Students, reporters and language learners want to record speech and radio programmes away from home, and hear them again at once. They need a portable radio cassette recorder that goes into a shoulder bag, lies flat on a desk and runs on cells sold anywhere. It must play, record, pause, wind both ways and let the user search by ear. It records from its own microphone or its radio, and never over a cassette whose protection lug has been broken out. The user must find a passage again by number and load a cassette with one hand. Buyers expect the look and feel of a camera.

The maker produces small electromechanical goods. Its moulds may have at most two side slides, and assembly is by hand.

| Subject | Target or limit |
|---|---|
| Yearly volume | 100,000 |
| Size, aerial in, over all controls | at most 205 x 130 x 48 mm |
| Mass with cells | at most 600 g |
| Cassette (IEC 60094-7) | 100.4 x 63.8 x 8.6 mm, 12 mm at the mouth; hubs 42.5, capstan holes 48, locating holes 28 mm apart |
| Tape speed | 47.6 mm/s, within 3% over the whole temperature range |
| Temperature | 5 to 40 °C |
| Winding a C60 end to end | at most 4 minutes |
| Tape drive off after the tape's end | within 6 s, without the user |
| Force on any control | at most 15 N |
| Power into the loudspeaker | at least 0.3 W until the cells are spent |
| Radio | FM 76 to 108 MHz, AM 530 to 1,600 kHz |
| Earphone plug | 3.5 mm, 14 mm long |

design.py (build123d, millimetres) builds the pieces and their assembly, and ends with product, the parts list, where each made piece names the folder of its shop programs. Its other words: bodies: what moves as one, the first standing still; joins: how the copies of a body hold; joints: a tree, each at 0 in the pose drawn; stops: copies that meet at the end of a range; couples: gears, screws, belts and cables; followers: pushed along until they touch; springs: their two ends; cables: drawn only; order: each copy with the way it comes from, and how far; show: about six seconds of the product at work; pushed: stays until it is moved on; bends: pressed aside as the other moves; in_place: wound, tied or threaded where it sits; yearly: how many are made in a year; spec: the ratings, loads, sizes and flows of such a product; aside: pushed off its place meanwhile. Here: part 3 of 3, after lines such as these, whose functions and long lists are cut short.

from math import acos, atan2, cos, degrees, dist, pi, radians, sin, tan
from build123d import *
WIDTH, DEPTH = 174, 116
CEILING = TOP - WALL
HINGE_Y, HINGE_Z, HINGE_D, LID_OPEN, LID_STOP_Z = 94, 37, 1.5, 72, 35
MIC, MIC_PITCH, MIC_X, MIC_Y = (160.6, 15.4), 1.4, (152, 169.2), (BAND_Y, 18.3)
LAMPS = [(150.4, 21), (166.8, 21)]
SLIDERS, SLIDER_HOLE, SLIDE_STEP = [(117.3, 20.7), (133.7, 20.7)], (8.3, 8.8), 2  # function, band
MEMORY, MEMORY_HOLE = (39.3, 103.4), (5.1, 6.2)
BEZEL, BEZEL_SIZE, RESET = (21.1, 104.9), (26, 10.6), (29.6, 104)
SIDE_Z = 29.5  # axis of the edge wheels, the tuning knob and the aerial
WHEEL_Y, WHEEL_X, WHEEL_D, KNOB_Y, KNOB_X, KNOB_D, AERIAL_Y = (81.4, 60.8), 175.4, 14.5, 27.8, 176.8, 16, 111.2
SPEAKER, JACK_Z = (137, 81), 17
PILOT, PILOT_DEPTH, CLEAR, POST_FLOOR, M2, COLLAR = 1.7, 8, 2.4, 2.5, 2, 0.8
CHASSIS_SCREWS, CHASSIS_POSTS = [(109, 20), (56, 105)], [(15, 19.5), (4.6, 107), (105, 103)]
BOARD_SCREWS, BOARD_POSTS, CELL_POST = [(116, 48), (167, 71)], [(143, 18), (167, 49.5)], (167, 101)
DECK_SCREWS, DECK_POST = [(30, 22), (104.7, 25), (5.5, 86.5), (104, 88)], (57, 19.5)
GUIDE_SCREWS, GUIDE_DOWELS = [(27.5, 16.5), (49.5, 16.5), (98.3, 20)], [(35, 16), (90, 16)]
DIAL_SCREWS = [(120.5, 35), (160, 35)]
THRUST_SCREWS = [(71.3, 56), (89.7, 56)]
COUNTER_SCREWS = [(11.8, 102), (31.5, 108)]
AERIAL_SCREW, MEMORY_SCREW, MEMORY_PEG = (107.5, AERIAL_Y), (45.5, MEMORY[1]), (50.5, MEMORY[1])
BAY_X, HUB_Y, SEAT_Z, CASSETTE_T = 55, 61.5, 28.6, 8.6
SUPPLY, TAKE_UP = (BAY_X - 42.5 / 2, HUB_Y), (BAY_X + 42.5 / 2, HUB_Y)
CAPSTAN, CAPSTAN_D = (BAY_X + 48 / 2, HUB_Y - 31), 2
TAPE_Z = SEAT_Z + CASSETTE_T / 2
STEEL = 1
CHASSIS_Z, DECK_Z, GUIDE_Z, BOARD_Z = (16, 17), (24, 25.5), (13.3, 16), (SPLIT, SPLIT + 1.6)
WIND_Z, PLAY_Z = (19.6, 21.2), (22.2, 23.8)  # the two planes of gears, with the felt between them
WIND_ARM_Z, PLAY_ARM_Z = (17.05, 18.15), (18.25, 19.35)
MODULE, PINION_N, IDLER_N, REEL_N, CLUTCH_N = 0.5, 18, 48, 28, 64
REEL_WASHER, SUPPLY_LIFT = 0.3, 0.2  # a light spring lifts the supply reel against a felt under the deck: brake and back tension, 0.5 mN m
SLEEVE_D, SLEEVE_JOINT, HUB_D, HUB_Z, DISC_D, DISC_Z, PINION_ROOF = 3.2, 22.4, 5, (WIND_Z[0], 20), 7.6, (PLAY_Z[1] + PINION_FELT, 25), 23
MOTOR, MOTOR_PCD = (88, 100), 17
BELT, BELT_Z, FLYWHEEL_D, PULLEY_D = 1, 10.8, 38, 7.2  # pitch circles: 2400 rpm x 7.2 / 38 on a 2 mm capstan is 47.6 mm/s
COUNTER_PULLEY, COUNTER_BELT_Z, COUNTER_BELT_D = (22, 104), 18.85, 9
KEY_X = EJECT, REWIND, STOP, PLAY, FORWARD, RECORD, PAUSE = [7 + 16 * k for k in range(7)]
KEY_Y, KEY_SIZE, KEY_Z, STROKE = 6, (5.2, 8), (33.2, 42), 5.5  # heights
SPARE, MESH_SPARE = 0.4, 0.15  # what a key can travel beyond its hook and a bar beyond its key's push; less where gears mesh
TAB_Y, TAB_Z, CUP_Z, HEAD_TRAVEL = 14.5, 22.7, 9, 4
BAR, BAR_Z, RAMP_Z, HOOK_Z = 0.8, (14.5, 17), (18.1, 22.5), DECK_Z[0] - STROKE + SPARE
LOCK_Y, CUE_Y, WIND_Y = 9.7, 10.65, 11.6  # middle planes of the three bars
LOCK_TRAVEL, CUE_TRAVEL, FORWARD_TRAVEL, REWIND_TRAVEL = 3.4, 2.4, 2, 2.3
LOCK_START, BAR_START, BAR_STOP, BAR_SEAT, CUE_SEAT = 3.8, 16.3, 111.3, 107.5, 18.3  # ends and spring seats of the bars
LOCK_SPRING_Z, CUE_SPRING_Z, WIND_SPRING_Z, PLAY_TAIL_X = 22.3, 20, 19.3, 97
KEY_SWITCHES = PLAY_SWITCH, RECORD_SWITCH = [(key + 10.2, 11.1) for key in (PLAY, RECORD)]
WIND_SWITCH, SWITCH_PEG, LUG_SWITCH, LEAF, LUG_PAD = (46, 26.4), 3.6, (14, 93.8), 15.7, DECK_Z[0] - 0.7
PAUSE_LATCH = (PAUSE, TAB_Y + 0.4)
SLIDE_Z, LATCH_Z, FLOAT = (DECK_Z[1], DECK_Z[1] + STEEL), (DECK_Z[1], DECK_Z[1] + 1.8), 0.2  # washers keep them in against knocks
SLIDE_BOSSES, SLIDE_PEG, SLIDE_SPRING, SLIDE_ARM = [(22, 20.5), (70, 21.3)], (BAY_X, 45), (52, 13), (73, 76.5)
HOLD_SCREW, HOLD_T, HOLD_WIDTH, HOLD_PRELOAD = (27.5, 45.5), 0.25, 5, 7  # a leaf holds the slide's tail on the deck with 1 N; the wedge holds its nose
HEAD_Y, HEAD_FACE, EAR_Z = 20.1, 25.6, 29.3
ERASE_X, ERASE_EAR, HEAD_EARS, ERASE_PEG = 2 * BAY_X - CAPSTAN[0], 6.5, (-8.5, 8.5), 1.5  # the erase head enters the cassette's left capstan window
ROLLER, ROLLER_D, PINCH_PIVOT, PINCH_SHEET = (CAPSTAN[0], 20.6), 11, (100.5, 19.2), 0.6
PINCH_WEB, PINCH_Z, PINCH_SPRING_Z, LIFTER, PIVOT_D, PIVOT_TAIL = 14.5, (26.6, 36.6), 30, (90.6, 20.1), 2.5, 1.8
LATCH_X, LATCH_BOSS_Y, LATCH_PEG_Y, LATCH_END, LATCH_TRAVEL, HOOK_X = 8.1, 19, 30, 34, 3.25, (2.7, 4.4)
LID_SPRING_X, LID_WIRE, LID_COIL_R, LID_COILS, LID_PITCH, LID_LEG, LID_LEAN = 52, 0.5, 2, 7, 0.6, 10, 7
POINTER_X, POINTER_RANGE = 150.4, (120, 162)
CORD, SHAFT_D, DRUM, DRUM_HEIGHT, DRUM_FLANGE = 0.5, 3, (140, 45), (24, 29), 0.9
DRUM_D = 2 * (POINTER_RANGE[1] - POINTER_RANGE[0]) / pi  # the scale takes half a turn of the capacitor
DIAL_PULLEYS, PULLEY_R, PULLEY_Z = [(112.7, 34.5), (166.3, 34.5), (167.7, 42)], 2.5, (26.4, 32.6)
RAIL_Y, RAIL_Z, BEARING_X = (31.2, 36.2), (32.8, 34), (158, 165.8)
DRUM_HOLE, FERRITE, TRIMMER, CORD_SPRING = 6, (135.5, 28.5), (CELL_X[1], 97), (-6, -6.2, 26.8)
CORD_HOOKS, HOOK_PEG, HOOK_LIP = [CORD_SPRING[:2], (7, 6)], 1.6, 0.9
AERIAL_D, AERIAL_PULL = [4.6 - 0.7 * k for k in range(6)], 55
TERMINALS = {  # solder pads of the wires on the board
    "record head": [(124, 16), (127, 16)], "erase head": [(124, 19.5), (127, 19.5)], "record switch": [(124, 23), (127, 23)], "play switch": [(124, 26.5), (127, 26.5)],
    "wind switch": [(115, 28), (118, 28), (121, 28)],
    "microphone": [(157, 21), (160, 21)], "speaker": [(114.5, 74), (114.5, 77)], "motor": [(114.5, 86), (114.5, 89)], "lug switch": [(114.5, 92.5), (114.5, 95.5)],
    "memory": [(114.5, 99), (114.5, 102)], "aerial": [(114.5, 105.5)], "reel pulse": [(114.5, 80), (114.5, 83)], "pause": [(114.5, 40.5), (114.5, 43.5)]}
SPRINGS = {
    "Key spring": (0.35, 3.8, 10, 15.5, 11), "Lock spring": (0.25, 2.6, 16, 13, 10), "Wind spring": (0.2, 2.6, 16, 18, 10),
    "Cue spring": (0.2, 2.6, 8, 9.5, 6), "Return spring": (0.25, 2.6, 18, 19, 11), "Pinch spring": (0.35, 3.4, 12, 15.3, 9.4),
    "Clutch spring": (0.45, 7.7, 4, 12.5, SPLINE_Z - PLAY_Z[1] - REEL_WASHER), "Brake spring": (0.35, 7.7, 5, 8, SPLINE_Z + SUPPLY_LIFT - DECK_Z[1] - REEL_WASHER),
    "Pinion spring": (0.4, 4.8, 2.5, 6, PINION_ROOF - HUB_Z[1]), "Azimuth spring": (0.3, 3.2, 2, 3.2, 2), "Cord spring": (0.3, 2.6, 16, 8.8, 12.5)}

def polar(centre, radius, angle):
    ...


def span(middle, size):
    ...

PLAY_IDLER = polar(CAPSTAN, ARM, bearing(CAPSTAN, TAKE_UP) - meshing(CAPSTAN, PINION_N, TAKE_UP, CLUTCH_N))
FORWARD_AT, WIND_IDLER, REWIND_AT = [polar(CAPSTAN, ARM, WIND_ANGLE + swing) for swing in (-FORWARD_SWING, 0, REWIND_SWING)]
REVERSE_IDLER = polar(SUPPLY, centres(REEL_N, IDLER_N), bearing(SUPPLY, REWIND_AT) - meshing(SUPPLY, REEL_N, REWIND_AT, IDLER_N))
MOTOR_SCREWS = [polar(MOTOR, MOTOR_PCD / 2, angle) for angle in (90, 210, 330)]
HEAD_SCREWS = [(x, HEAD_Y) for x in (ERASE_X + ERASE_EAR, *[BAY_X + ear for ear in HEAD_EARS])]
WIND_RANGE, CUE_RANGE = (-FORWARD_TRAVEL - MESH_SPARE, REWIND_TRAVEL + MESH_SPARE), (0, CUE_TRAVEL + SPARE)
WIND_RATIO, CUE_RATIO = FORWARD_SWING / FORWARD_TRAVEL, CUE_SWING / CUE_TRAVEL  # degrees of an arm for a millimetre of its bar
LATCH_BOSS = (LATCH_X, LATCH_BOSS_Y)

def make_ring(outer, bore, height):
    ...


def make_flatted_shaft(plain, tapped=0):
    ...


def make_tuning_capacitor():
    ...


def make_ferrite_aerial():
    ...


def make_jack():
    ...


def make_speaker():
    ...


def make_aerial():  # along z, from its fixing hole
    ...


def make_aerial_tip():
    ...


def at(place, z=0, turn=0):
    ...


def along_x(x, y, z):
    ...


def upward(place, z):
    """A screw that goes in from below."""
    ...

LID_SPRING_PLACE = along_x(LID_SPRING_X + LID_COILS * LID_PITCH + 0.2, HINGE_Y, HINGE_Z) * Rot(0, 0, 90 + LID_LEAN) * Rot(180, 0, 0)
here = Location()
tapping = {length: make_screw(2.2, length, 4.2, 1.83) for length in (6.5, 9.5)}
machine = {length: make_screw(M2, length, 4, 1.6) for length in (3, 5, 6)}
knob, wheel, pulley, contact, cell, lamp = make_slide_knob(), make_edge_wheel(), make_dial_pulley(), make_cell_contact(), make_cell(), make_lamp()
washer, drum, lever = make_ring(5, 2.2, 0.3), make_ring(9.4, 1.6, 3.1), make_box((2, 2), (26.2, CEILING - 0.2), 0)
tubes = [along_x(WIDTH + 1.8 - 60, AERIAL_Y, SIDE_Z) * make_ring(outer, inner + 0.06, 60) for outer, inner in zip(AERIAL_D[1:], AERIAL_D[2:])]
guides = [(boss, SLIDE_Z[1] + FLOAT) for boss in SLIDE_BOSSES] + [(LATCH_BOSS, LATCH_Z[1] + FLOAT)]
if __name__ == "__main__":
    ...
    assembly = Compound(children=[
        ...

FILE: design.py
        at(DRUM) * make_tuning_capacitor(),  # Tuning capacitor-1
        at(DRUM, DRUM_HEIGHT[0]) * make_flatted_shaft(9.4, 5.5),  # Capacitor shaft-1
        at(FERRITE) * make_ferrite_aerial(),  # Ferrite aerial-1
        here * make_jack(),  # Earphone jack-1
        at(LAMPS[0]) * lamp,  # Red lamp-1
        at(LAMPS[1]) * lamp,  # Green lamp-1

        at(SPEAKER, CEILING) * make_speaker(),  # Speaker-1
        at(MIC, CEILING - 4) * make_ring(8.3, 0, 4),  # Microphone-1
        along_x(*AERIAL_SCREW, SIDE_Z) * make_aerial(),  # Aerial-1
        tubes[0],  # Aerial tube A-1
        tubes[1],  # Aerial tube B-1
        tubes[2],  # Aerial tube C-1
        tubes[3],  # Aerial tube D-1
        along_x(WIDTH + 1.8, AERIAL_Y, SIDE_Z) * make_aerial_tip(),  # Aerial tip-1
        *[upward(place, CHASSIS_Z[0] - POST_FLOOR) * tapping[9.5] for place in [*CHASSIS_POSTS, DECK_POST]],  # Case screw
        *[upward(place, BOARD_Z[0] - POST_FLOOR) * tapping[9.5] for place in [*BOARD_POSTS, CELL_POST]],  # Case screw
        *[upward(place, CHASSIS_Z[0]) * tapping[6.5] for place in DECK_SCREWS + COUNTER_SCREWS + CHASSIS_SCREWS],  # Tapping screw
        *[upward(place, BOARD_Z[0]) * tapping[6.5] for place in BOARD_SCREWS],  # Tapping screw
        *[upward(place, z) * tapping[6.5] for place, z in ((AERIAL_SCREW, SIDE_Z - 0.8), (MEMORY_SCREW, 30))],  # Tapping screw
        *[upward(place, BOARD_Z[0]) * tapping[6.5] for place in DIAL_SCREWS],  # Tapping screw
        *[upward(place, z) * tapping[6.5] for place, z in ((WIND_SWITCH, CHASSIS_Z[0]), (PLAY_SWITCH, DECK_Z[0]), (RECORD_SWITCH, DECK_Z[0]), (LUG_SWITCH, LUG_PAD))],  # Tapping screw
        *[at(place, z + 0.3) * tapping[6.5] for place, z in guides],  # Tapping screw
        at(HOLD_SCREW, DECK_Z[1] + HOLD_T) * tapping[6.5],  # Tapping screw-22
        *[at(place, z) * washer for place, z in guides],  # Washer
        *[upward(place, CHASSIS_Z[0]) * machine[3] for place in MOTOR_SCREWS],  # Screw M2x3
        *[upward(place, CHASSIS_Z[0] - STEEL) * machine[3] for place in THRUST_SCREWS],  # Screw M2x3
        *[at(place, EAR_Z) * machine[5] for place in HEAD_SCREWS],  # Screw M2x5
        *[upward(place, GUIDE_Z[0]) * machine[5] for place in GUIDE_SCREWS[:2]],  # Screw M2x5
        at(DRUM, DRUM_HEIGHT[1]) * machine[5],  # Screw M2x5-6
        upward(GUIDE_SCREWS[2], GUIDE_Z[0] - 1) * machine[6],  # Screw M2x6-1
    ])


# ---- The product
SILVER, CHAMPAGNE, BLACK, IVORY, ZINC = "#bfc0bc paint", "#bdbcb0 paint", "#17181b plastic", "#e8e6dc plastic", "zinc steel"
ACETAL, ALUMINIUM, SHEET, HARD_STRIP, WIRE = "acetal (POM)", "aluminium 5052-H32", "steel DC01", "stainless spring steel 301", "cold-heading steel C10C"
MADE = [
    ("ABS", CHAMPAGNE, "Frame", "Bottom shell", "Battery door", "Edge wheel", "Aerial bush"), ("ABS", SILVER, "Bezel"),
    ("ABS", BLACK, "Deck", "Dial base"), ("ABS", "#34363b plastic", "Dial rail"),
    ("ABS", "satin chrome", "Key", "Stop key", "Play key", "Record key", "Slide knob", "Memory knob"),
    (ALUMINIUM, "#c4c5c2 paint", "Top panel"), (ALUMINIUM, "#d2d3ca paint", "Control strip"), (ALUMINIUM, "#c8c9c2 paint", "Lid skin"),
    ("PC", "clear", "Window"), ("PS", "clear", "Dial lens"), ("fabric", "black fabric", "Speaker cloth", "Microphone cloth"), ("felt", "white felt", "Clutch felt", "Pinion felt"),
    ("PET", "#f55a00 plastic", "Patch"), (ACETAL, "#f0661e plastic", "Pointer"), (ACETAL, BLACK, "Reel", "Clutch gear", "Idler", "Key guide", "Lid latch"),
    (ACETAL, IVORY, "Spindle", "Wind arm", "Play arm", "Dial pulley", "Dial drum"), ("PA6", IVORY, "Pinion"), ("phosphor bronze", "bronze", "Reel washer"),
    (SHEET, ZINC, "Chassis", "Thrust plate", "Lock bar", "Cue bar", "Wind bar", "Head slide", "Pinch arm"),
    (WIRE, "nickel", "Reel post", "Idler post", "Pinch pin", "Roller pin", "Tuning shaft"), ("stainless steel 420", "stainless steel", "Capstan"),
    ("stainless steel 304", "stainless steel", "Hinge rod"), ("sintered bronze", "bronze", "Capstan bush"), ("zinc", "zinc", "Flywheel"),
    ("brass C360", "brass", "Motor pulley", "Pinion hub", "Pinion disc"), ("ABS", "chrome", "Tuning knob"), (HARD_STRIP, "nickel", "Cell contact"), (HARD_STRIP, "stainless steel", "Key stem", "Slide leaf"),
    ("spring steel", "spring steel", "Lid spring", *SPRINGS), ("FR4", "green", "Board")]
STANDARD = {"Case screw": "TAPPING 2.2x9.5", "Tapping screw": "TAPPING 2.2x6.5", "Washer": "ISO7089 M2", "Cell": "CELL AA",
            "Screw M2x3": "ISO7045 M2x3", "Screw M2x5": "ISO7045 M2x5", "Screw M2x6": "ISO7045 M2x6"}  # the M2 screws go in with thread lock
TUBES = [f"Aerial tube {letter}" for letter in "ABCD"]
UNITS = {  # what is sold as a unit: its pieces with their material, finish and grams
    "DC motor for a 6 V governor, 0.4 W, 2400 rpm at 3 V and 60 mA, 10 ohm, 25 x 10, shaft 2": [("Motor", "steel", ZINC, 19), ("Motor shaft", "steel", "steel", 0.3)],
    "square rubber belt 1 x 198": [("Main belt", "rubber", "black rubber", 0.3)],
    "square rubber belt 1 x 157": [("Counter belt", "rubber", "black rubber", 0.2)],
    "mono record/play head, 200 ohm, 17 mm mount": [("Record head", "steel", "chrome", 4)],
    "DC erase head, 300 ohm": [("Erase head", "ABS", BLACK, 2)],
    "pinch roller 11 x 6, bore 2": [("Pinch roller", "rubber", "black rubber", 1)],
    "three-digit tape counter with reset, zero contact and reed contact, four pulses a turn": [("Counter", "ABS", BLACK, 6), ("Counter pulley", ACETAL, IVORY, 0.3), ("Counter drum", "ABS", "#2c2d33 plastic", 0.3), ("Reset button", "ABS", BLACK, 0.2)],
    "leaf switch 16 V 0.5 A": [("Leaf switch", "ABS", IVORY, 0.3), ("Switch leaf", "phosphor bronze", "bronze", 0.02)],
    "two-way leaf switch, centre off, 16 V 0.5 A": [("Wind switch", "ABS", IVORY, 0.3), ("Wind leaf", "phosphor bronze", "bronze", 0.02)],
    "detector switch 12 V 0.1 A": [("Lug switch", "ABS", BLACK, 0.4), ("Lug feeler", ACETAL, IVORY, 0.05)],
    "push-push switch 12 V 0.1 A, locks at 4.8 mm, toggles at 5.1, stroke 5.9": [("Pause latch", ACETAL, BLACK, 0.6), ("Pause plunger", ACETAL, IVORY, 0.2)],
    "slide switch 2P2T 12 V 0.3 A": [("Function switch", "steel", ZINC, 1), ("Function lever", ACETAL, BLACK, 0.1)],
    "slide switch 2P3T 12 V 0.3 A": [("Band switch", "steel", ZINC, 1), ("Band lever", ACETAL, BLACK, 0.1)],
    "slide switch 1P2T 12 V 0.3 A": [("Memory switch", "steel", ZINC, 0.6), ("Memory lever", ACETAL, BLACK, 0.1)],
    "potentiometer 9 mm, 10k log, right angle": [("Potentiometer", "PBT-GF30", "#2f6e4f plastic", 2), ("Potentiometer shaft", "aluminium", "aluminium", 0.4)],
    "AM/FM tuning capacitor, four gangs, 16 mm": [("Tuning capacitor", "PS", IVORY, 5), ("Capacitor shaft", "brass", "brass", 1)],
    "ferrite rod aerial 8 x 42 with coil and clips": [("Ferrite aerial", "ferrite", "#3a3a3c plastic", 11)],
    "switched earphone jack 3.5 mm": [("Earphone jack", "PBT-GF30", BLACK, 1)],
    "red LED 3 mm on spacer, 2 V 5 mA": [("Red lamp", "epoxy", "#4a0f14 plastic", 0.3)],
    "green LED 3 mm on spacer, 2 V 5 mA": [("Green lamp", "epoxy", "#0b6426 plastic", 0.3)],
    "speaker 50 mm, 8 ohm 0.5 W": [("Speaker", "steel", "blackened steel", 26)],
    "electret microphone in rubber boot, 8 x 4": [("Microphone", "rubber", "black rubber", 0.5)],
    "telescopic aerial, six sections, 4.6 x 75, 350 drawn out": [("Aerial", "brass", "chrome", 3), *[(tube, "brass", "chrome", grams) for tube, grams in zip(TUBES, (1.6, 1.3, 1, 0.7))], ("Aerial tip", "brass", "chrome", 2)]}
pieces = {name: {"folder": name.lower().replace(" ", "_"), "material": material, "finish": finish} for material, finish, *names in MADE for name in names}
pieces |= {name: {"bought": size} for name, size in STANDARD.items()}
pieces |= {name: {"bought": unit, "material": material, "finish": finish, "grams": grams} for unit, parts in UNITS.items() for name, material, finish, grams in parts}
for name in ("Cell contact", "Switch leaf", "Wind leaf", "Lid spring", "Slide leaf"):
    pieces[name]["flexible"] = True
for name in ("Reel post", "Idler post", "Pinch pin"):
    pieces[name]["set"] = True
for name, places, z in (("Motor", MOTOR_SCREWS, (CHASSIS_Z[1], CHASSIS_Z[1] + 3)), ("Capacitor shaft", [(0, 0)], (-1.5, 4)),
                        ("Chassis", GUIDE_SCREWS + THRUST_SCREWS, (CHASSIS_Z[0], CHASSIS_Z[1] + COLLAR)), ("Head slide", HEAD_SCREWS, (SLIDE_Z[0] - COLLAR, SLIDE_Z[1]))):
    pieces[name]["threads"] = [{"male": False, "d": M2, "pitch": 0.4, "from": [*place, z[0]], "to": [*place, z[1]]} for place in places]

X, Y, Z, LEFT, FRONT, DOWN = [1, 0, 0], [0, 1, 0], [0, 0, 1], [-1, 0, 0], [0, -1, 0], [0, 0, -1]
KEYS = dict(zip(("eject", "rewind", "stop", "play", "forward", "record", "pause"), ("Key-1", "Key-2", "Stop key-1", "Play key-1", "Key-3", "Record key-1", "Key-4")))
STEMS = {name: f"Key stem-{k + 1}" for k, name in enumerate(KEYS)}
CORD_FEED = pi * (SHAFT_D + CORD) / 360  # mm of cord for a degree of the knob
TUNING = [(x - POINTER_X) / CORD_FEED for x in POINTER_RANGE]
SECTIONS = [f"{name}-1" for name in ("Aerial", *TUBES, "Aerial tip")]
PULLS = [f"aerial {k + 1}" for k in range(len(SECTIONS) - 1)]


def copies(name, *numbers):
    return [f"{name}-{n}" for n in numbers]


def joint(name, kind, place, z, axis, limits=None, on="case", **more):
    return {"name": name, "type": kind, "on": on, "moves": name, "at": [*place, z], "axis": axis, **({"range": list(limits)} if limits else {}), **more}


def coil(copy, first, second, start, way):
    end = [a + b * SPRINGS[copy.rpartition("-")[0]][4] for a, b in zip(start, way)]
    return {"copy": copy, "from": [first, list(start)], "to": [second, end]}


def put(way, *names, travel=45):
    return {"put": list(names), "from": way, "travel": travel}


def group(name, first, *steps):
    return {"group": name, "steps": [{"put": [first]}, *steps]}


def cable(d, finish, *points):
    """Through points on the case, or on the body that stands before them."""
    points = [p if isinstance(p[0], str) else ("case", *p) for p in points]
    ways = [[b - a for a, b in zip(points[max(k - 1, 0)][1:], points[min(k + 1, len(points) - 1)][1:])] for k in range(len(points))]
    return {"d": d, "finish": finish, "through": [[p[0], list(p[1:]), [v / dist(way, (0, 0, 0)) for v in way]] for p, way in zip(points, ways)]}


def dial_cord():
    """From the drum round the rear pulley to the shaft, and by the pointer and the two front pulleys back to the drum.
    It goes three times round the shaft and once round the drum; these turns are left out"""
    low, high = span(SIDE_Z, SHAFT_D + CORD)
    left, right, rear = DIAL_PULLEYS
    round_about = lambda centre, r, z, *angles: [(*polar(centre, r, angle), z) for angle in angles]
    run = left[1] + PULLEY_R
    return [cable(CORD, "black fabric", ("drum", *polar(DRUM, DRUM_D / 2, -70), 27.5), *round_about(rear, PULLEY_R, low, 110, 50, 0), ("tuning", rear[0] + PULLEY_R, KNOB_Y, low)),
            cable(CORD, "black fabric", ("tuning", right[0] + PULLEY_R, KNOB_Y, high), *round_about(right, PULLEY_R, high, 0, 45, 90), ("pointer", POINTER_X + 0.85, run, high)),
            cable(CORD, "black fabric", ("pointer", POINTER_X - 3.5, run, high), *round_about(left, PULLEY_R, high, 90, 150, 210, 270), ("drum", *polar(DRUM, DRUM_D / 2, -90), 26.5)),
            *[cable(CORD, "black fabric", *[("drum", DRUM[0] + x, DRUM[1] + y, CORD_SPRING[2]) for x, y in (end, (side * 0.5, DRUM_D / 2 - 2.4), (side * 0.75, DRUM_D / 2))])
              for side, end in ((-1, (CORD_SPRING[0], CORD_SPRING[1] + SPRINGS["Cord spring"][4])), (1, CORD_HOOKS[1]))]]


def wiring():
    """A core from each electric part to each of its pads; the memory switch lies in series with the counter's contact."""
    wires = [cable(0.7, "white plastic", (34, 100, 27), (36.5, 100.4, 27.3), (38, 101, 29.5)),
             cable(0.7, "yellow plastic", (110.5, AERIAL_Y - 2, SIDE_Z), (112.5, 107, 28), (*TERMINALS["aerial"][0], BOARD_Z[1]))]
    for k, colour in enumerate(("red plastic", "black plastic", "blue plastic")):
        side, step = 2 * k - 1, 0.8 * k
        along_front = lambda y, z, *xs: [(x, y, z) for x in xs]
        routes = {
            "record head": [("heads", BAY_X + 1.5 * side, HEAD_FACE - 11.2, TAPE_Z), *along_front(13.3 - step, 32.8, 61, 72, 90, 108), (120, 12.5, 30 + step)],
            "erase head": [("heads", ERASE_X + 1.5 * side, HEAD_FACE - 11.2, TAPE_Z), *along_front(13.3 - step, 33.5, 42, 55, 80, 108), (120, 11.6, 31 + step), (124 + 3 * k, 15, 30.5)],
            "record switch": [(RECORD_SWITCH[0] + 1.7, 13.2 - step, DECK_Z[1] + 5.5), *along_front(13.3 - step, 31.4, 101, 104, 108), (120, 10.6, 32 + step), (124 + 3 * k, 17, 32)],
            "play switch": [(PLAY_SWITCH[0] + 1.7, 13.2 - step, DECK_Z[1] + 5.5), *along_front(13.3 - step, 32.1, 70, 80, 95, 108), (120, 13.2, 32 + step), (124 + 3 * k, 20, 33)],
            "wind switch": [(WIND_SWITCH[0] + 2.5, 25.5, 19.9 + step), *along_front(24.3, 19.9 + step, 60, 70), *along_front(23.4, 19.9 + step, 74, 84, 94),
                            *along_front(21.8, 19.9 + step, 102, 105.6), (107.6, 23.5, 19.9 + step), (110, 26.5, 21.4 + step), (112.5, 28.6, 24.5 + step)],
            "microphone": [(MIC[0] + 1.5 * side, MIC[1], CEILING - 4), (MIC[0] + 1.5 * side, 17, 30)],
            "speaker": [(SPEAKER[0] - 16, SPEAKER[1] + 1.5 * side, CEILING - 5.1)],
            "motor": [(*polar(MOTOR, 12.5, -30 + 14 * k), 21.5), (109, 90 + 2 * k, 22.6)],
            "lug switch": [(LUG_SWITCH[0] + side, LUG_SWITCH[1] + 2.2, 28 + step), *along_front(97.6, 28 + step, 19, 33), *along_front(98.8, 28 + step, 39, 72, 99), (105, 98, 26.3 + step), (110, 95, 26 + step)],
            "memory": [(40.5, 100, 29.5) if k else (34, 99.6, 25), *along_front(99.7 + step, 28, 46, 60, 80, 100), (107, 98.8 + step, 27.8)],
            "reel pulse": [(34, 99.6 + step, 21.5), (42, 97, 21.5 + step), (60, 86, 21.5 + step), (90, 83, 21.5 + step), (109, 81 + 2 * k, 22.6)],
            "pause": [(PAUSE + 3, PAUSE_LATCH[1] + side, 8), (110, 22, 12 + step), (110.4, 32, 15 + step), (110.4, 37 + step, 19), (110.6, 40.5 + 3 * k, 23.5)]}
        wires += [cable(0.7, colour, *route, (*pad_at, BOARD_Z[1] + 3), (*pad_at, BOARD_Z[1])) for name, route in routes.items() for pad_at in TERMINALS[name][k:k + 1]]
    return wires


leg = lambda body, point: [body, list((LID_SPRING_PLACE * Pos(*point)).position)]
product = {
    "name": "Portable radio cassette recorder",
    "yearly": 100000,
    "pieces": pieces,

    "bodies": {
        "case": ["Frame-1"],
        **{name: [KEYS[name], STEMS[name]] + ["Pause plunger-1"] * (name == "pause") for name in KEYS},
        "lock bar": ["Lock bar-1"], "cue bar": ["Cue bar-1"], "wind bar": ["Wind bar-1"], "wind arm": ["Wind arm-1"], "play arm": ["Play arm-1"],
        "heads": ["Head slide-1", "Record head-1", "Erase head-1", "Pinch pin-1", "Azimuth spring-1", *copies("Screw M2x5", 1, 2, 3)],
        "pinch arm": ["Pinch arm-1", "Roller pin-1"], "roller": ["Pinch roller-1"],
        "latch": ["Lid latch-1"], "lid": ["Window-1", "Lid skin-1"],
        "motor": ["Motor shaft-1", "Motor pulley-1"], "capstan": ["Capstan-1", "Flywheel-1", "Pinion hub-1", "Pinion disc-1"], "pinion": ["Pinion-1", "Pinion felt-1"],
        "play idler": ["Idler-1"], "wind idler": ["Idler-2"], "reverse idler": ["Idler-3"], "clutch": ["Clutch gear-1", "Reel washer-2"],
        "supply": ["Reel-1", "Spindle-1", "Clutch felt-1"], "take-up": ["Reel-2", "Spindle-2", "Clutch felt-2"],  # felts and washers lie loose and slip on either face
        "counter": ["Counter pulley-1"], "reset": ["Reset button-1"], "feeler": ["Lug feeler-1"],
        "function": ["Function lever-1", "Slide knob-1"], "band": ["Band lever-1", "Slide knob-2"], "memory": ["Memory lever-1", "Memory knob-1"],
        "volume": ["Potentiometer shaft-1", "Edge wheel-1"], "tone": ["Potentiometer shaft-2", "Edge wheel-2"],
        "tuning": ["Tuning shaft-1", "Tuning knob-1"], "drum": ["Dial drum-1", "Capacitor shaft-1", "Screw M2x5-6"], "pointer": ["Pointer-1"],
        **{name: [section] for name, section in zip(PULLS, SECTIONS[1:])}},
    "joins": [
        *[[name, "Frame-1", "glue"] for name in ("Top panel-1", "Control strip-1")],  # elastic adhesive under their faces; the skirts stay free
        *[[name, "Frame-1", "glue"] for name in ("Bezel-1", "Dial lens-1", "Speaker cloth-1", "Microphone cloth-1", "Speaker-1", "Aerial bush-1")],
        ["Lid skin-1", "Window-1", "glue"], ["Patch-1", "Deck-1", "glue"], ["Battery door-1", "Bottom shell-1", "snap"],
        *[[KEYS[name], STEMS[name], "glue"] for name in KEYS], ["Dial rail-1", "Dial base-1", "glue"], ["Ferrite aerial-1", "Board-1", "glue"],
        ["Motor pulley-1", "Motor shaft-1", "glue"],  # retaining compound; a gauge sets its height
        ["Hinge rod-1", "Deck-1", "glue"],  # a drop of lacquer at the right lug, which pliers break for service
        ["Screw M2x5-2", "Record head-1", "glue"],  # a drop of lacquer, once the azimuth is set
        *[[a + "-1", b + "-1", "press"] for a, b in (
            ("Microphone", "Frame"), ("Capstan bush", "Chassis"), ("Flywheel", "Capstan"), ("Pinion hub", "Capstan"), ("Pinion disc", "Capstan"),
            ("Roller pin", "Pinch arm"), ("Tuning knob", "Tuning shaft"), ("Slide knob", "Function lever"), ("Memory knob", "Memory lever"))],
        ["Slide knob-2", "Band lever-1", "press"],  # the three slide knobs are also shut in under the frame
        ["Pause plunger-1", "Key stem-7", "press"],  # the stem's tab lies in the plunger's slot and takes it along both ways
        *[[f"Spindle-{n}", f"Reel-{n}", "weld"] for n in (1, 2)],  # ultrasonic, against their springs; the ridges that melt are left out
        *[[f"Edge wheel-{n}", f"Potentiometer shaft-{n}", "glue"] for n in (1, 2)],
        *[[post, "Chassis-1", "stake"] for post in ("Reel post-1", "Reel post-2", "Idler post-1")], ["Pinch pin-1", "Head slide-1", "stake"],
        *[[name, "Board-1", "solder"] for name in ("Function switch-1", "Band switch-1", "Potentiometer-1", "Potentiometer-2", "Tuning capacitor-1",
                                                   "Earphone jack-1", "Red lamp-1", "Green lamp-1", *copies("Cell contact", *range(1, 9)))]],
    "joints": [
        joint("motor", "hinge", MOTOR, CHASSIS_Z[1], Z),
        joint("capstan", "hinge", CAPSTAN, CHASSIS_Z[0], Z),
        joint("pinion", "hinge", CAPSTAN, PINION_ROOF, Z, on="capstan", holds_by=["Pinion felt-1", "Pinion disc-1"]),  # slips at 5.2 mN m
        *[joint(name, "slide", (x, KEY_Y), DECK_Z[0], DOWN, (0, STROKE)) for name, x in zip(reversed(KEYS), KEY_X[::-1])],
        joint("lock bar", "slide", (BAY_X, LOCK_Y), BAR_Z[1], X, (0, LOCK_TRAVEL + SPARE)),
        joint("cue bar", "slide", (BAY_X, CUE_Y), BAR_Z[1], LEFT, CUE_RANGE),
        joint("wind bar", "slide", (BAY_X, WIND_Y), BAR_Z[1], X, WIND_RANGE),
        joint("wind arm", "hinge", CAPSTAN, WIND_ARM_Z[0], Z, [WIND_RATIO * x for x in WIND_RANGE]),
        joint("play arm", "hinge", CAPSTAN, PLAY_ARM_Z[0], DOWN, [CUE_RATIO * x for x in CUE_RANGE]),
        joint("heads", "slide", (BAY_X, HEAD_Y), SLIDE_Z[0], Y, (0, HEAD_TRAVEL + SPARE)),
        joint("pinch arm", "hinge", PINCH_PIVOT, TAPE_Z, Z, (0, 9), on="heads"),
        joint("roller", "hinge", ROLLER, TAPE_Z, Z, on="pinch arm"),
        joint("latch", "slide", LATCH_BOSS, DECK_Z[1], Y, (0, LATCH_TRAVEL + SPARE)),
        joint("lid", "hinge", (BAY_X, HINGE_Y), HINGE_Z, LEFT, (0, LID_OPEN), after={"eject": STROKE}),
        joint("play idler", "hinge", PLAY_IDLER, PLAY_Z[0], Z, on="play arm"),
        joint("wind idler", "hinge", WIND_IDLER, WIND_Z[1], Z, on="wind arm"),
        *[joint(name, "hinge", place, PLAY_Z[0], Z) for name, place in (("reverse idler", REVERSE_IDLER), ("supply", SUPPLY), ("clutch", TAKE_UP), ("counter", COUNTER_PULLEY))],
        joint("take-up", "hinge", TAKE_UP, PLAY_Z[0], Z, on="clutch", holds_by=["Clutch felt-2", "Clutch gear-1"]),  # slips at 4 mN m
        # Reset button and feeler keep no setting; their units spring them back
        joint("reset", "slide", RESET, 33, DOWN, (0, 2), holds_by=["Reset button-1", "Counter-1"]),
        joint("feeler", "slide", LUG_SWITCH, 32, Y, (0, 2.4), holds_by=["Lug feeler-1", "Lug switch-1"]),
        joint("function", "slide", SLIDERS[0], 28, Y, (-SLIDE_STEP, 0), holds_by=["Function lever-1", "Function switch-1"]),
        joint("band", "slide", SLIDERS[1], 28, Y, (0, 2 * SLIDE_STEP), holds_by=["Band lever-1", "Band switch-1"]),
        joint("memory", "slide", MEMORY, 33, Y, (0, SLIDE_STEP), holds_by=["Memory lever-1", "Memory switch-1"]),
        *[joint(name, "hinge", (168, y), SIDE_Z, X, (-150, 150), holds_by=[f"Potentiometer shaft-{k + 1}", f"Potentiometer-{k + 1}"]) for k, (name, y) in enumerate(zip(("volume", "tone"), WHEEL_Y))],
        joint("tuning", "hinge", (BEARING_X[1], KNOB_Y), SIDE_Z, X, TUNING),
        joint("drum", "hinge", DRUM, BOARD_Z[0], DOWN, [degrees(2 * turn * CORD_FEED / DRUM_D) for turn in TUNING], holds_by=["Capacitor shaft-1", "Tuning capacitor-1"]),
        joint("pointer", "slide", (POINTER_X, RAIL_Y[1]), RAIL_Z[1], X, [x - POINTER_X for x in POINTER_RANGE]),
        # The aerial only draws out straight; it has no knuckle
        *[joint(name, "slide", (WIDTH, AERIAL_Y), SIDE_Z, X, (0, AERIAL_PULL), on, holds_by=[inner, outer]) for name, on, outer, inner in zip(PULLS, ["case"] + PULLS, SECTIONS, SECTIONS[1:])]],
    "stops": [{"joint": name, "at": STROKE, "between": [stem, "Bottom shell-1"]} for name, stem in STEMS.items()],
    "couples": [
        # The play and wind idlers follow the pinion, which the capstan carries, and also roll on it when their arms swing
        {"follows": "capstan", "drive": "motor", "between": ["Flywheel-1", "Motor pulley-1"], "belt": "Main belt-1"},
        {"follows": "play idler", "drive": "capstan", "ratio": -PINION_N / IDLER_N, "between": ["Idler-1", "Pinion-1"]},
        {"follows": "wind idler", "drive": "capstan", "ratio": -PINION_N / IDLER_N, "between": ["Idler-2", "Pinion-1"]},
        {"follows": "clutch", "drive": "play idler", "ratio": -IDLER_N / CLUTCH_N, "between": ["Clutch gear-1", "Idler-1"]},
        {"follows": "counter", "drive": "clutch", "between": ["Counter pulley-1", "Reel-2"], "belt": "Counter belt-1"},  # the belt lies on the take-up reel, which the clutch carries
        # The arms' tails lie in forks of the bars; the ratios are the mean ones
        {"follows": "play arm", "drive": "cue bar", "ratio": CUE_RATIO, "between": ["Play arm-1", "Cue bar-1"]},
        {"follows": "wind arm", "drive": "wind bar", "ratio": WIND_RATIO, "between": ["Wind arm-1", "Wind bar-1"]},
        {"follows": "supply", "drive": "reverse idler", "ratio": -IDLER_N / REEL_N, "between": ["Reel-1", "Idler-3"]},
        {"follows": "pointer", "drive": "tuning", "ratio": CORD_FEED, "cable": True},
        {"follows": "drum", "drive": "tuning", "ratio": degrees(2 * CORD_FEED / DRUM_D), "cable": True}],
    "followers": [
        # Rewind, play, fast forward and record stay down under the lock bar's hooks, 0.4 short of their stroke
        {"joint": "lock bar", "between": ["Lock bar-1", *list(STEMS.values())[:-1]], "toward": -1},
        {"joint": "cue bar", "between": ["Cue bar-1", STEMS["rewind"], STEMS["forward"], STEMS["pause"]], "toward": -1},
        {"joint": "wind bar", "between": ["Wind bar-1", STEMS["rewind"], STEMS["forward"]], "pushed": True},
        {"joint": "heads", "between": ["Head slide-1", STEMS["play"]], "toward": -1},
        {"joint": "pinch arm", "between": ["Pinch roller-1", "Capstan-1"], "toward": -1},  # in pause, cue and review the play arm lifts it 2 off, or 1 once all play is taken up
        {"joint": "latch", "between": ["Lid latch-1", STEMS["eject"]], "toward": -1}],
    "bends": [["Switch leaf-1", STEMS["play"]], ["Switch leaf-2", STEMS["record"]], ["Wind leaf-1", "Wind bar-1"]],
    "springs": [
        *[coil(f"Key spring-{k + 1}", "case", name, (x, KEY_Y, CUP_Z), Z) for k, (name, x) in enumerate(zip(KEYS, KEY_X))],
        coil("Lock spring-1", "lock bar", "case", (BAR_SEAT, LOCK_Y, LOCK_SPRING_Z), X),
        coil("Wind spring-1", "wind bar", "case", (BAR_SEAT, WIND_Y, WIND_SPRING_Z), X),
        coil("Cue spring-1", "cue bar", "case", (CUE_SEAT, CUE_Y, CUE_SPRING_Z), LEFT),
        coil("Return spring-1", "heads", "case", (*SLIDE_SPRING, DECK_Z[1] + 0.5), Y),
        coil("Return spring-2", "latch", "case", (LATCH_X, LATCH_END, DECK_Z[1] + 0.65), Y),
        coil("Pinch spring-1", "pinch arm", "heads", (ROLLER[0], PINCH_WEB - PINCH_SHEET, PINCH_SPRING_Z), FRONT),
        coil("Clutch spring-1", "clutch", "take-up", (*TAKE_UP, PLAY_Z[1] + REEL_WASHER), Z),
        coil("Brake spring-1", "case", "supply", (*SUPPLY, DECK_Z[1] + REEL_WASHER), Z),
        coil("Pinion spring-1", "capstan", "pinion", (*CAPSTAN, HUB_Z[1]), Z),
        coil("Cord spring-1", "drum", "drum", (DRUM[0] + CORD_SPRING[0], DRUM[1] + CORD_SPRING[1], CORD_SPRING[2]), Y),  # from its hook to the cord's end, which it pulls with 1.6 N
        {"copy": "Lid spring-1", "from": ["case", [LID_SPRING_X, HINGE_Y + LID_COIL_R, HINGE_Z + 2 - LID_LEG]], "to": leg("lid", (LID_COIL_R, -LID_LEG, 0))}],
    "cables": dial_cord() + wiring(),
    "order": [
        group("flywheel", "Flywheel-1", put(Z, "Capstan-1")),
        group("lock bar", "Lock bar-1", put(X, "Lock spring-1")),
        group("cue bar", "Cue bar-1", put(LEFT, "Cue spring-1")),
        group("wind bar", "Wind bar-1", put(X, "Wind spring-1")),
        group("bars", "@lock bar", put(Y, "@cue bar"), put(Y, "@wind bar")),
        group("key guide", "Key guide-1", put(Z, "@bars"), put(Z, *copies("Key spring", *range(1, 8)))),
        group("deck", "Deck-1", put(Z, "Patch-1", "Lug switch-1", "Lug feeler-1"), put(Z, "Leaf switch-1", "Switch leaf-1"), put(Z, "Leaf switch-2", "Switch leaf-2"),
              put(DOWN, *copies("Tapping screw", 16, 17, 18))),
        group("pinch arm", "Pinch arm-1", put(Y, "Pinch roller-1"), put(Z, "Roller pin-1")),
        group("head slide", "Head slide-1", put(Y, "Pinch spring-1"), put(Z, "@pinch arm"), put(Z, "Pinch pin-1"), put(Z, "Return spring-1", "Azimuth spring-1"),
              put(Z, "Record head-1", "Erase head-1"), put(Z, *copies("Screw M2x5", 1, 2, 3))),
        group("latch", "Lid latch-1", put(Y, "Return spring-2")),
        # The belts are closed, and are stretched over their wheels
        group("transport", "Chassis-1", put(Z, "Reel post-1", "Reel post-2", "Idler post-1"), put(DOWN, "Capstan bush-1"), put(Z, "Wind arm-1"), put(Z, "Play arm-1"),
              put(DOWN, "@key guide"), put(DOWN, *copies("Screw M2x5", 4, 5)), put(Z, *STEMS.values()),
              {"put": ["Pause latch-1", "Pause plunger-1"], "path": [[0, 1.3, 0], [0, 0, -30]]}, put(DOWN, "Screw M2x6-1"),
              put(DOWN, "@flywheel"), put(Z, "Pinion hub-1", "Reel-1", "Reel-2"), put(Z, "Pinion spring-1"), put(Z, "Pinion-1"), put(Z, "Idler-2", "Idler-3"),
              put(Z, "Idler-1", "Clutch felt-1", "Clutch felt-2"), put(Z, "Clutch gear-1", "Pinion felt-1"), put(Z, "Reel washer-2", "Pinion disc-1"), put(Z, "Clutch spring-1"), put(Z, "Spindle-2"),
              put(Z, "Motor-1", "Motor shaft-1"), put(DOWN, *copies("Screw M2x3", 1, 2, 3), "Motor pulley-1"), {"put": ["Main belt-1"], "in_place": "wound"},
              put(DOWN, "Thrust plate-1"), put(DOWN, *copies("Screw M2x3", 4, 5)),
              put(Z, "Counter-1", "Counter pulley-1", "Reset button-1", *copies("Counter drum", 1, 2, 3)), {"put": ["Counter belt-1"], "in_place": "wound"},
              put(Z, "Wind switch-1", "Wind leaf-1"), put(DOWN, *copies("Tapping screw", 5, 6, 15)),
              put(Z, "@deck"), put(DOWN, *copies("Tapping screw", 1, 2, 3, 4)), put(Z, "Reel washer-1"), put(Z, "Brake spring-1"), put(Z, "Spindle-1"),
              {"put": ["@head slide"], "path": [[0, HEAD_TRAVEL - 0.1, 0], [0, 0, 3], [0, 0.3, 0], [0, 0, 30]]}, {"put": ["@latch"], "path": [[0, LATCH_TRAVEL + 0.05, 0], [0, 0, 30]]},
              put(Z, *copies("Washer", 1, 2, 3), "Slide leaf-1"), put(Z, *copies("Tapping screw", 19, 20, 21, 22), *KEYS.values())),
        group("rail", "Dial rail-1", put(LEFT, "Pointer-1")),
        group("dial", "Dial base-1", put(LEFT, "Tuning shaft-1"), put(X, "Tuning knob-1"), put(Z, *copies("Dial pulley", 1, 2, 3))),
        group("board", "Board-1", put(DOWN, *copies("Cell contact", *range(1, 9)), "Ferrite aerial-1", "Earphone jack-1"), put(DOWN, "Tuning capacitor-1", "Capacitor shaft-1"),
              put(Z, "Function switch-1", "Function lever-1"), put(Z, "Band switch-1", "Band lever-1"), put(Z, "Potentiometer-1", "Potentiometer shaft-1"),
              put(Z, "Potentiometer-2", "Potentiometer shaft-2"), put(Z, "Red lamp-1", "Green lamp-1", "Slide knob-1", "Slide knob-2"),
              put(X, "Edge wheel-1", "Edge wheel-2"), put(Z, "@dial"), put(DOWN, *copies("Tapping screw", 13, 14)), put(Z, "Dial drum-1"), put(Z, "Screw M2x5-6", "Cord spring-1", "@rail")),
        {"put": ["Frame-1"]}, put(DOWN, "Bezel-1", "Speaker-1", "Microphone-1", "Memory knob-1"), put(DOWN, "Memory switch-1", "Memory lever-1"),
        put(X, "Aerial bush-1"), put(X, *SECTIONS, travel=90), put(DOWN, *copies("Tapping screw", 11, 12)),
        put(DOWN, "@transport"), put(DOWN, "@board"), put(DOWN, *copies("Tapping screw", 7, 8, 9, 10)),
        put(Z, "Lid spring-1"), {"put": ["Window-1"], "from": Z, "travel": 30, "aside": {"Lid latch-1": [0, 2, 0]}}, put(LEFT, "Hinge rod-1", travel=115),
        put(Z, "Speaker cloth-1", "Microphone cloth-1", "Dial lens-1"), put(Z, "Top panel-1"), put(Z, "Control strip-1"), put(Z, "Lid skin-1"),
        put(DOWN, "Bottom shell-1"), put(DOWN, *copies("Case screw", *range(1, 8)), "Cell-1", "Cell-3"), put(DOWN, "Cell-2", "Cell-4"), put(DOWN, "Battery door-1")],
    "show": [
        {"move": {"eject": STROKE}, "seconds": 0.3}, {"move": {"lid": LID_OPEN}, "seconds": 0.7}, {"move": {"lid": 0}, "seconds": 0.6}, {"move": {"eject": 0}, "seconds": 0.2},
        {"move": {"play": STROKE}, "seconds": 0.4}, {"light": True, "seconds": 0.2}, {"move": {"motor": 7200, "roller": -7200 * PULLEY_D / FLYWHEEL_D * CAPSTAN_D / ROLLER_D}, "seconds": 2, "steady": True},
        {"move": {"stop": STROKE}, "seconds": 0.3}, {"move": {"play": 0}, "seconds": 0.2}, {"move": {"stop": 0}, "seconds": 0.2},
        {"move": {"tuning": TUNING[0] * 0.8, **dict.fromkeys(PULLS, 12)}, "seconds": 1.2}],
    "spec": {"size": [None, DEPTH, None], "volts": 6, "watts": 1.8},
}
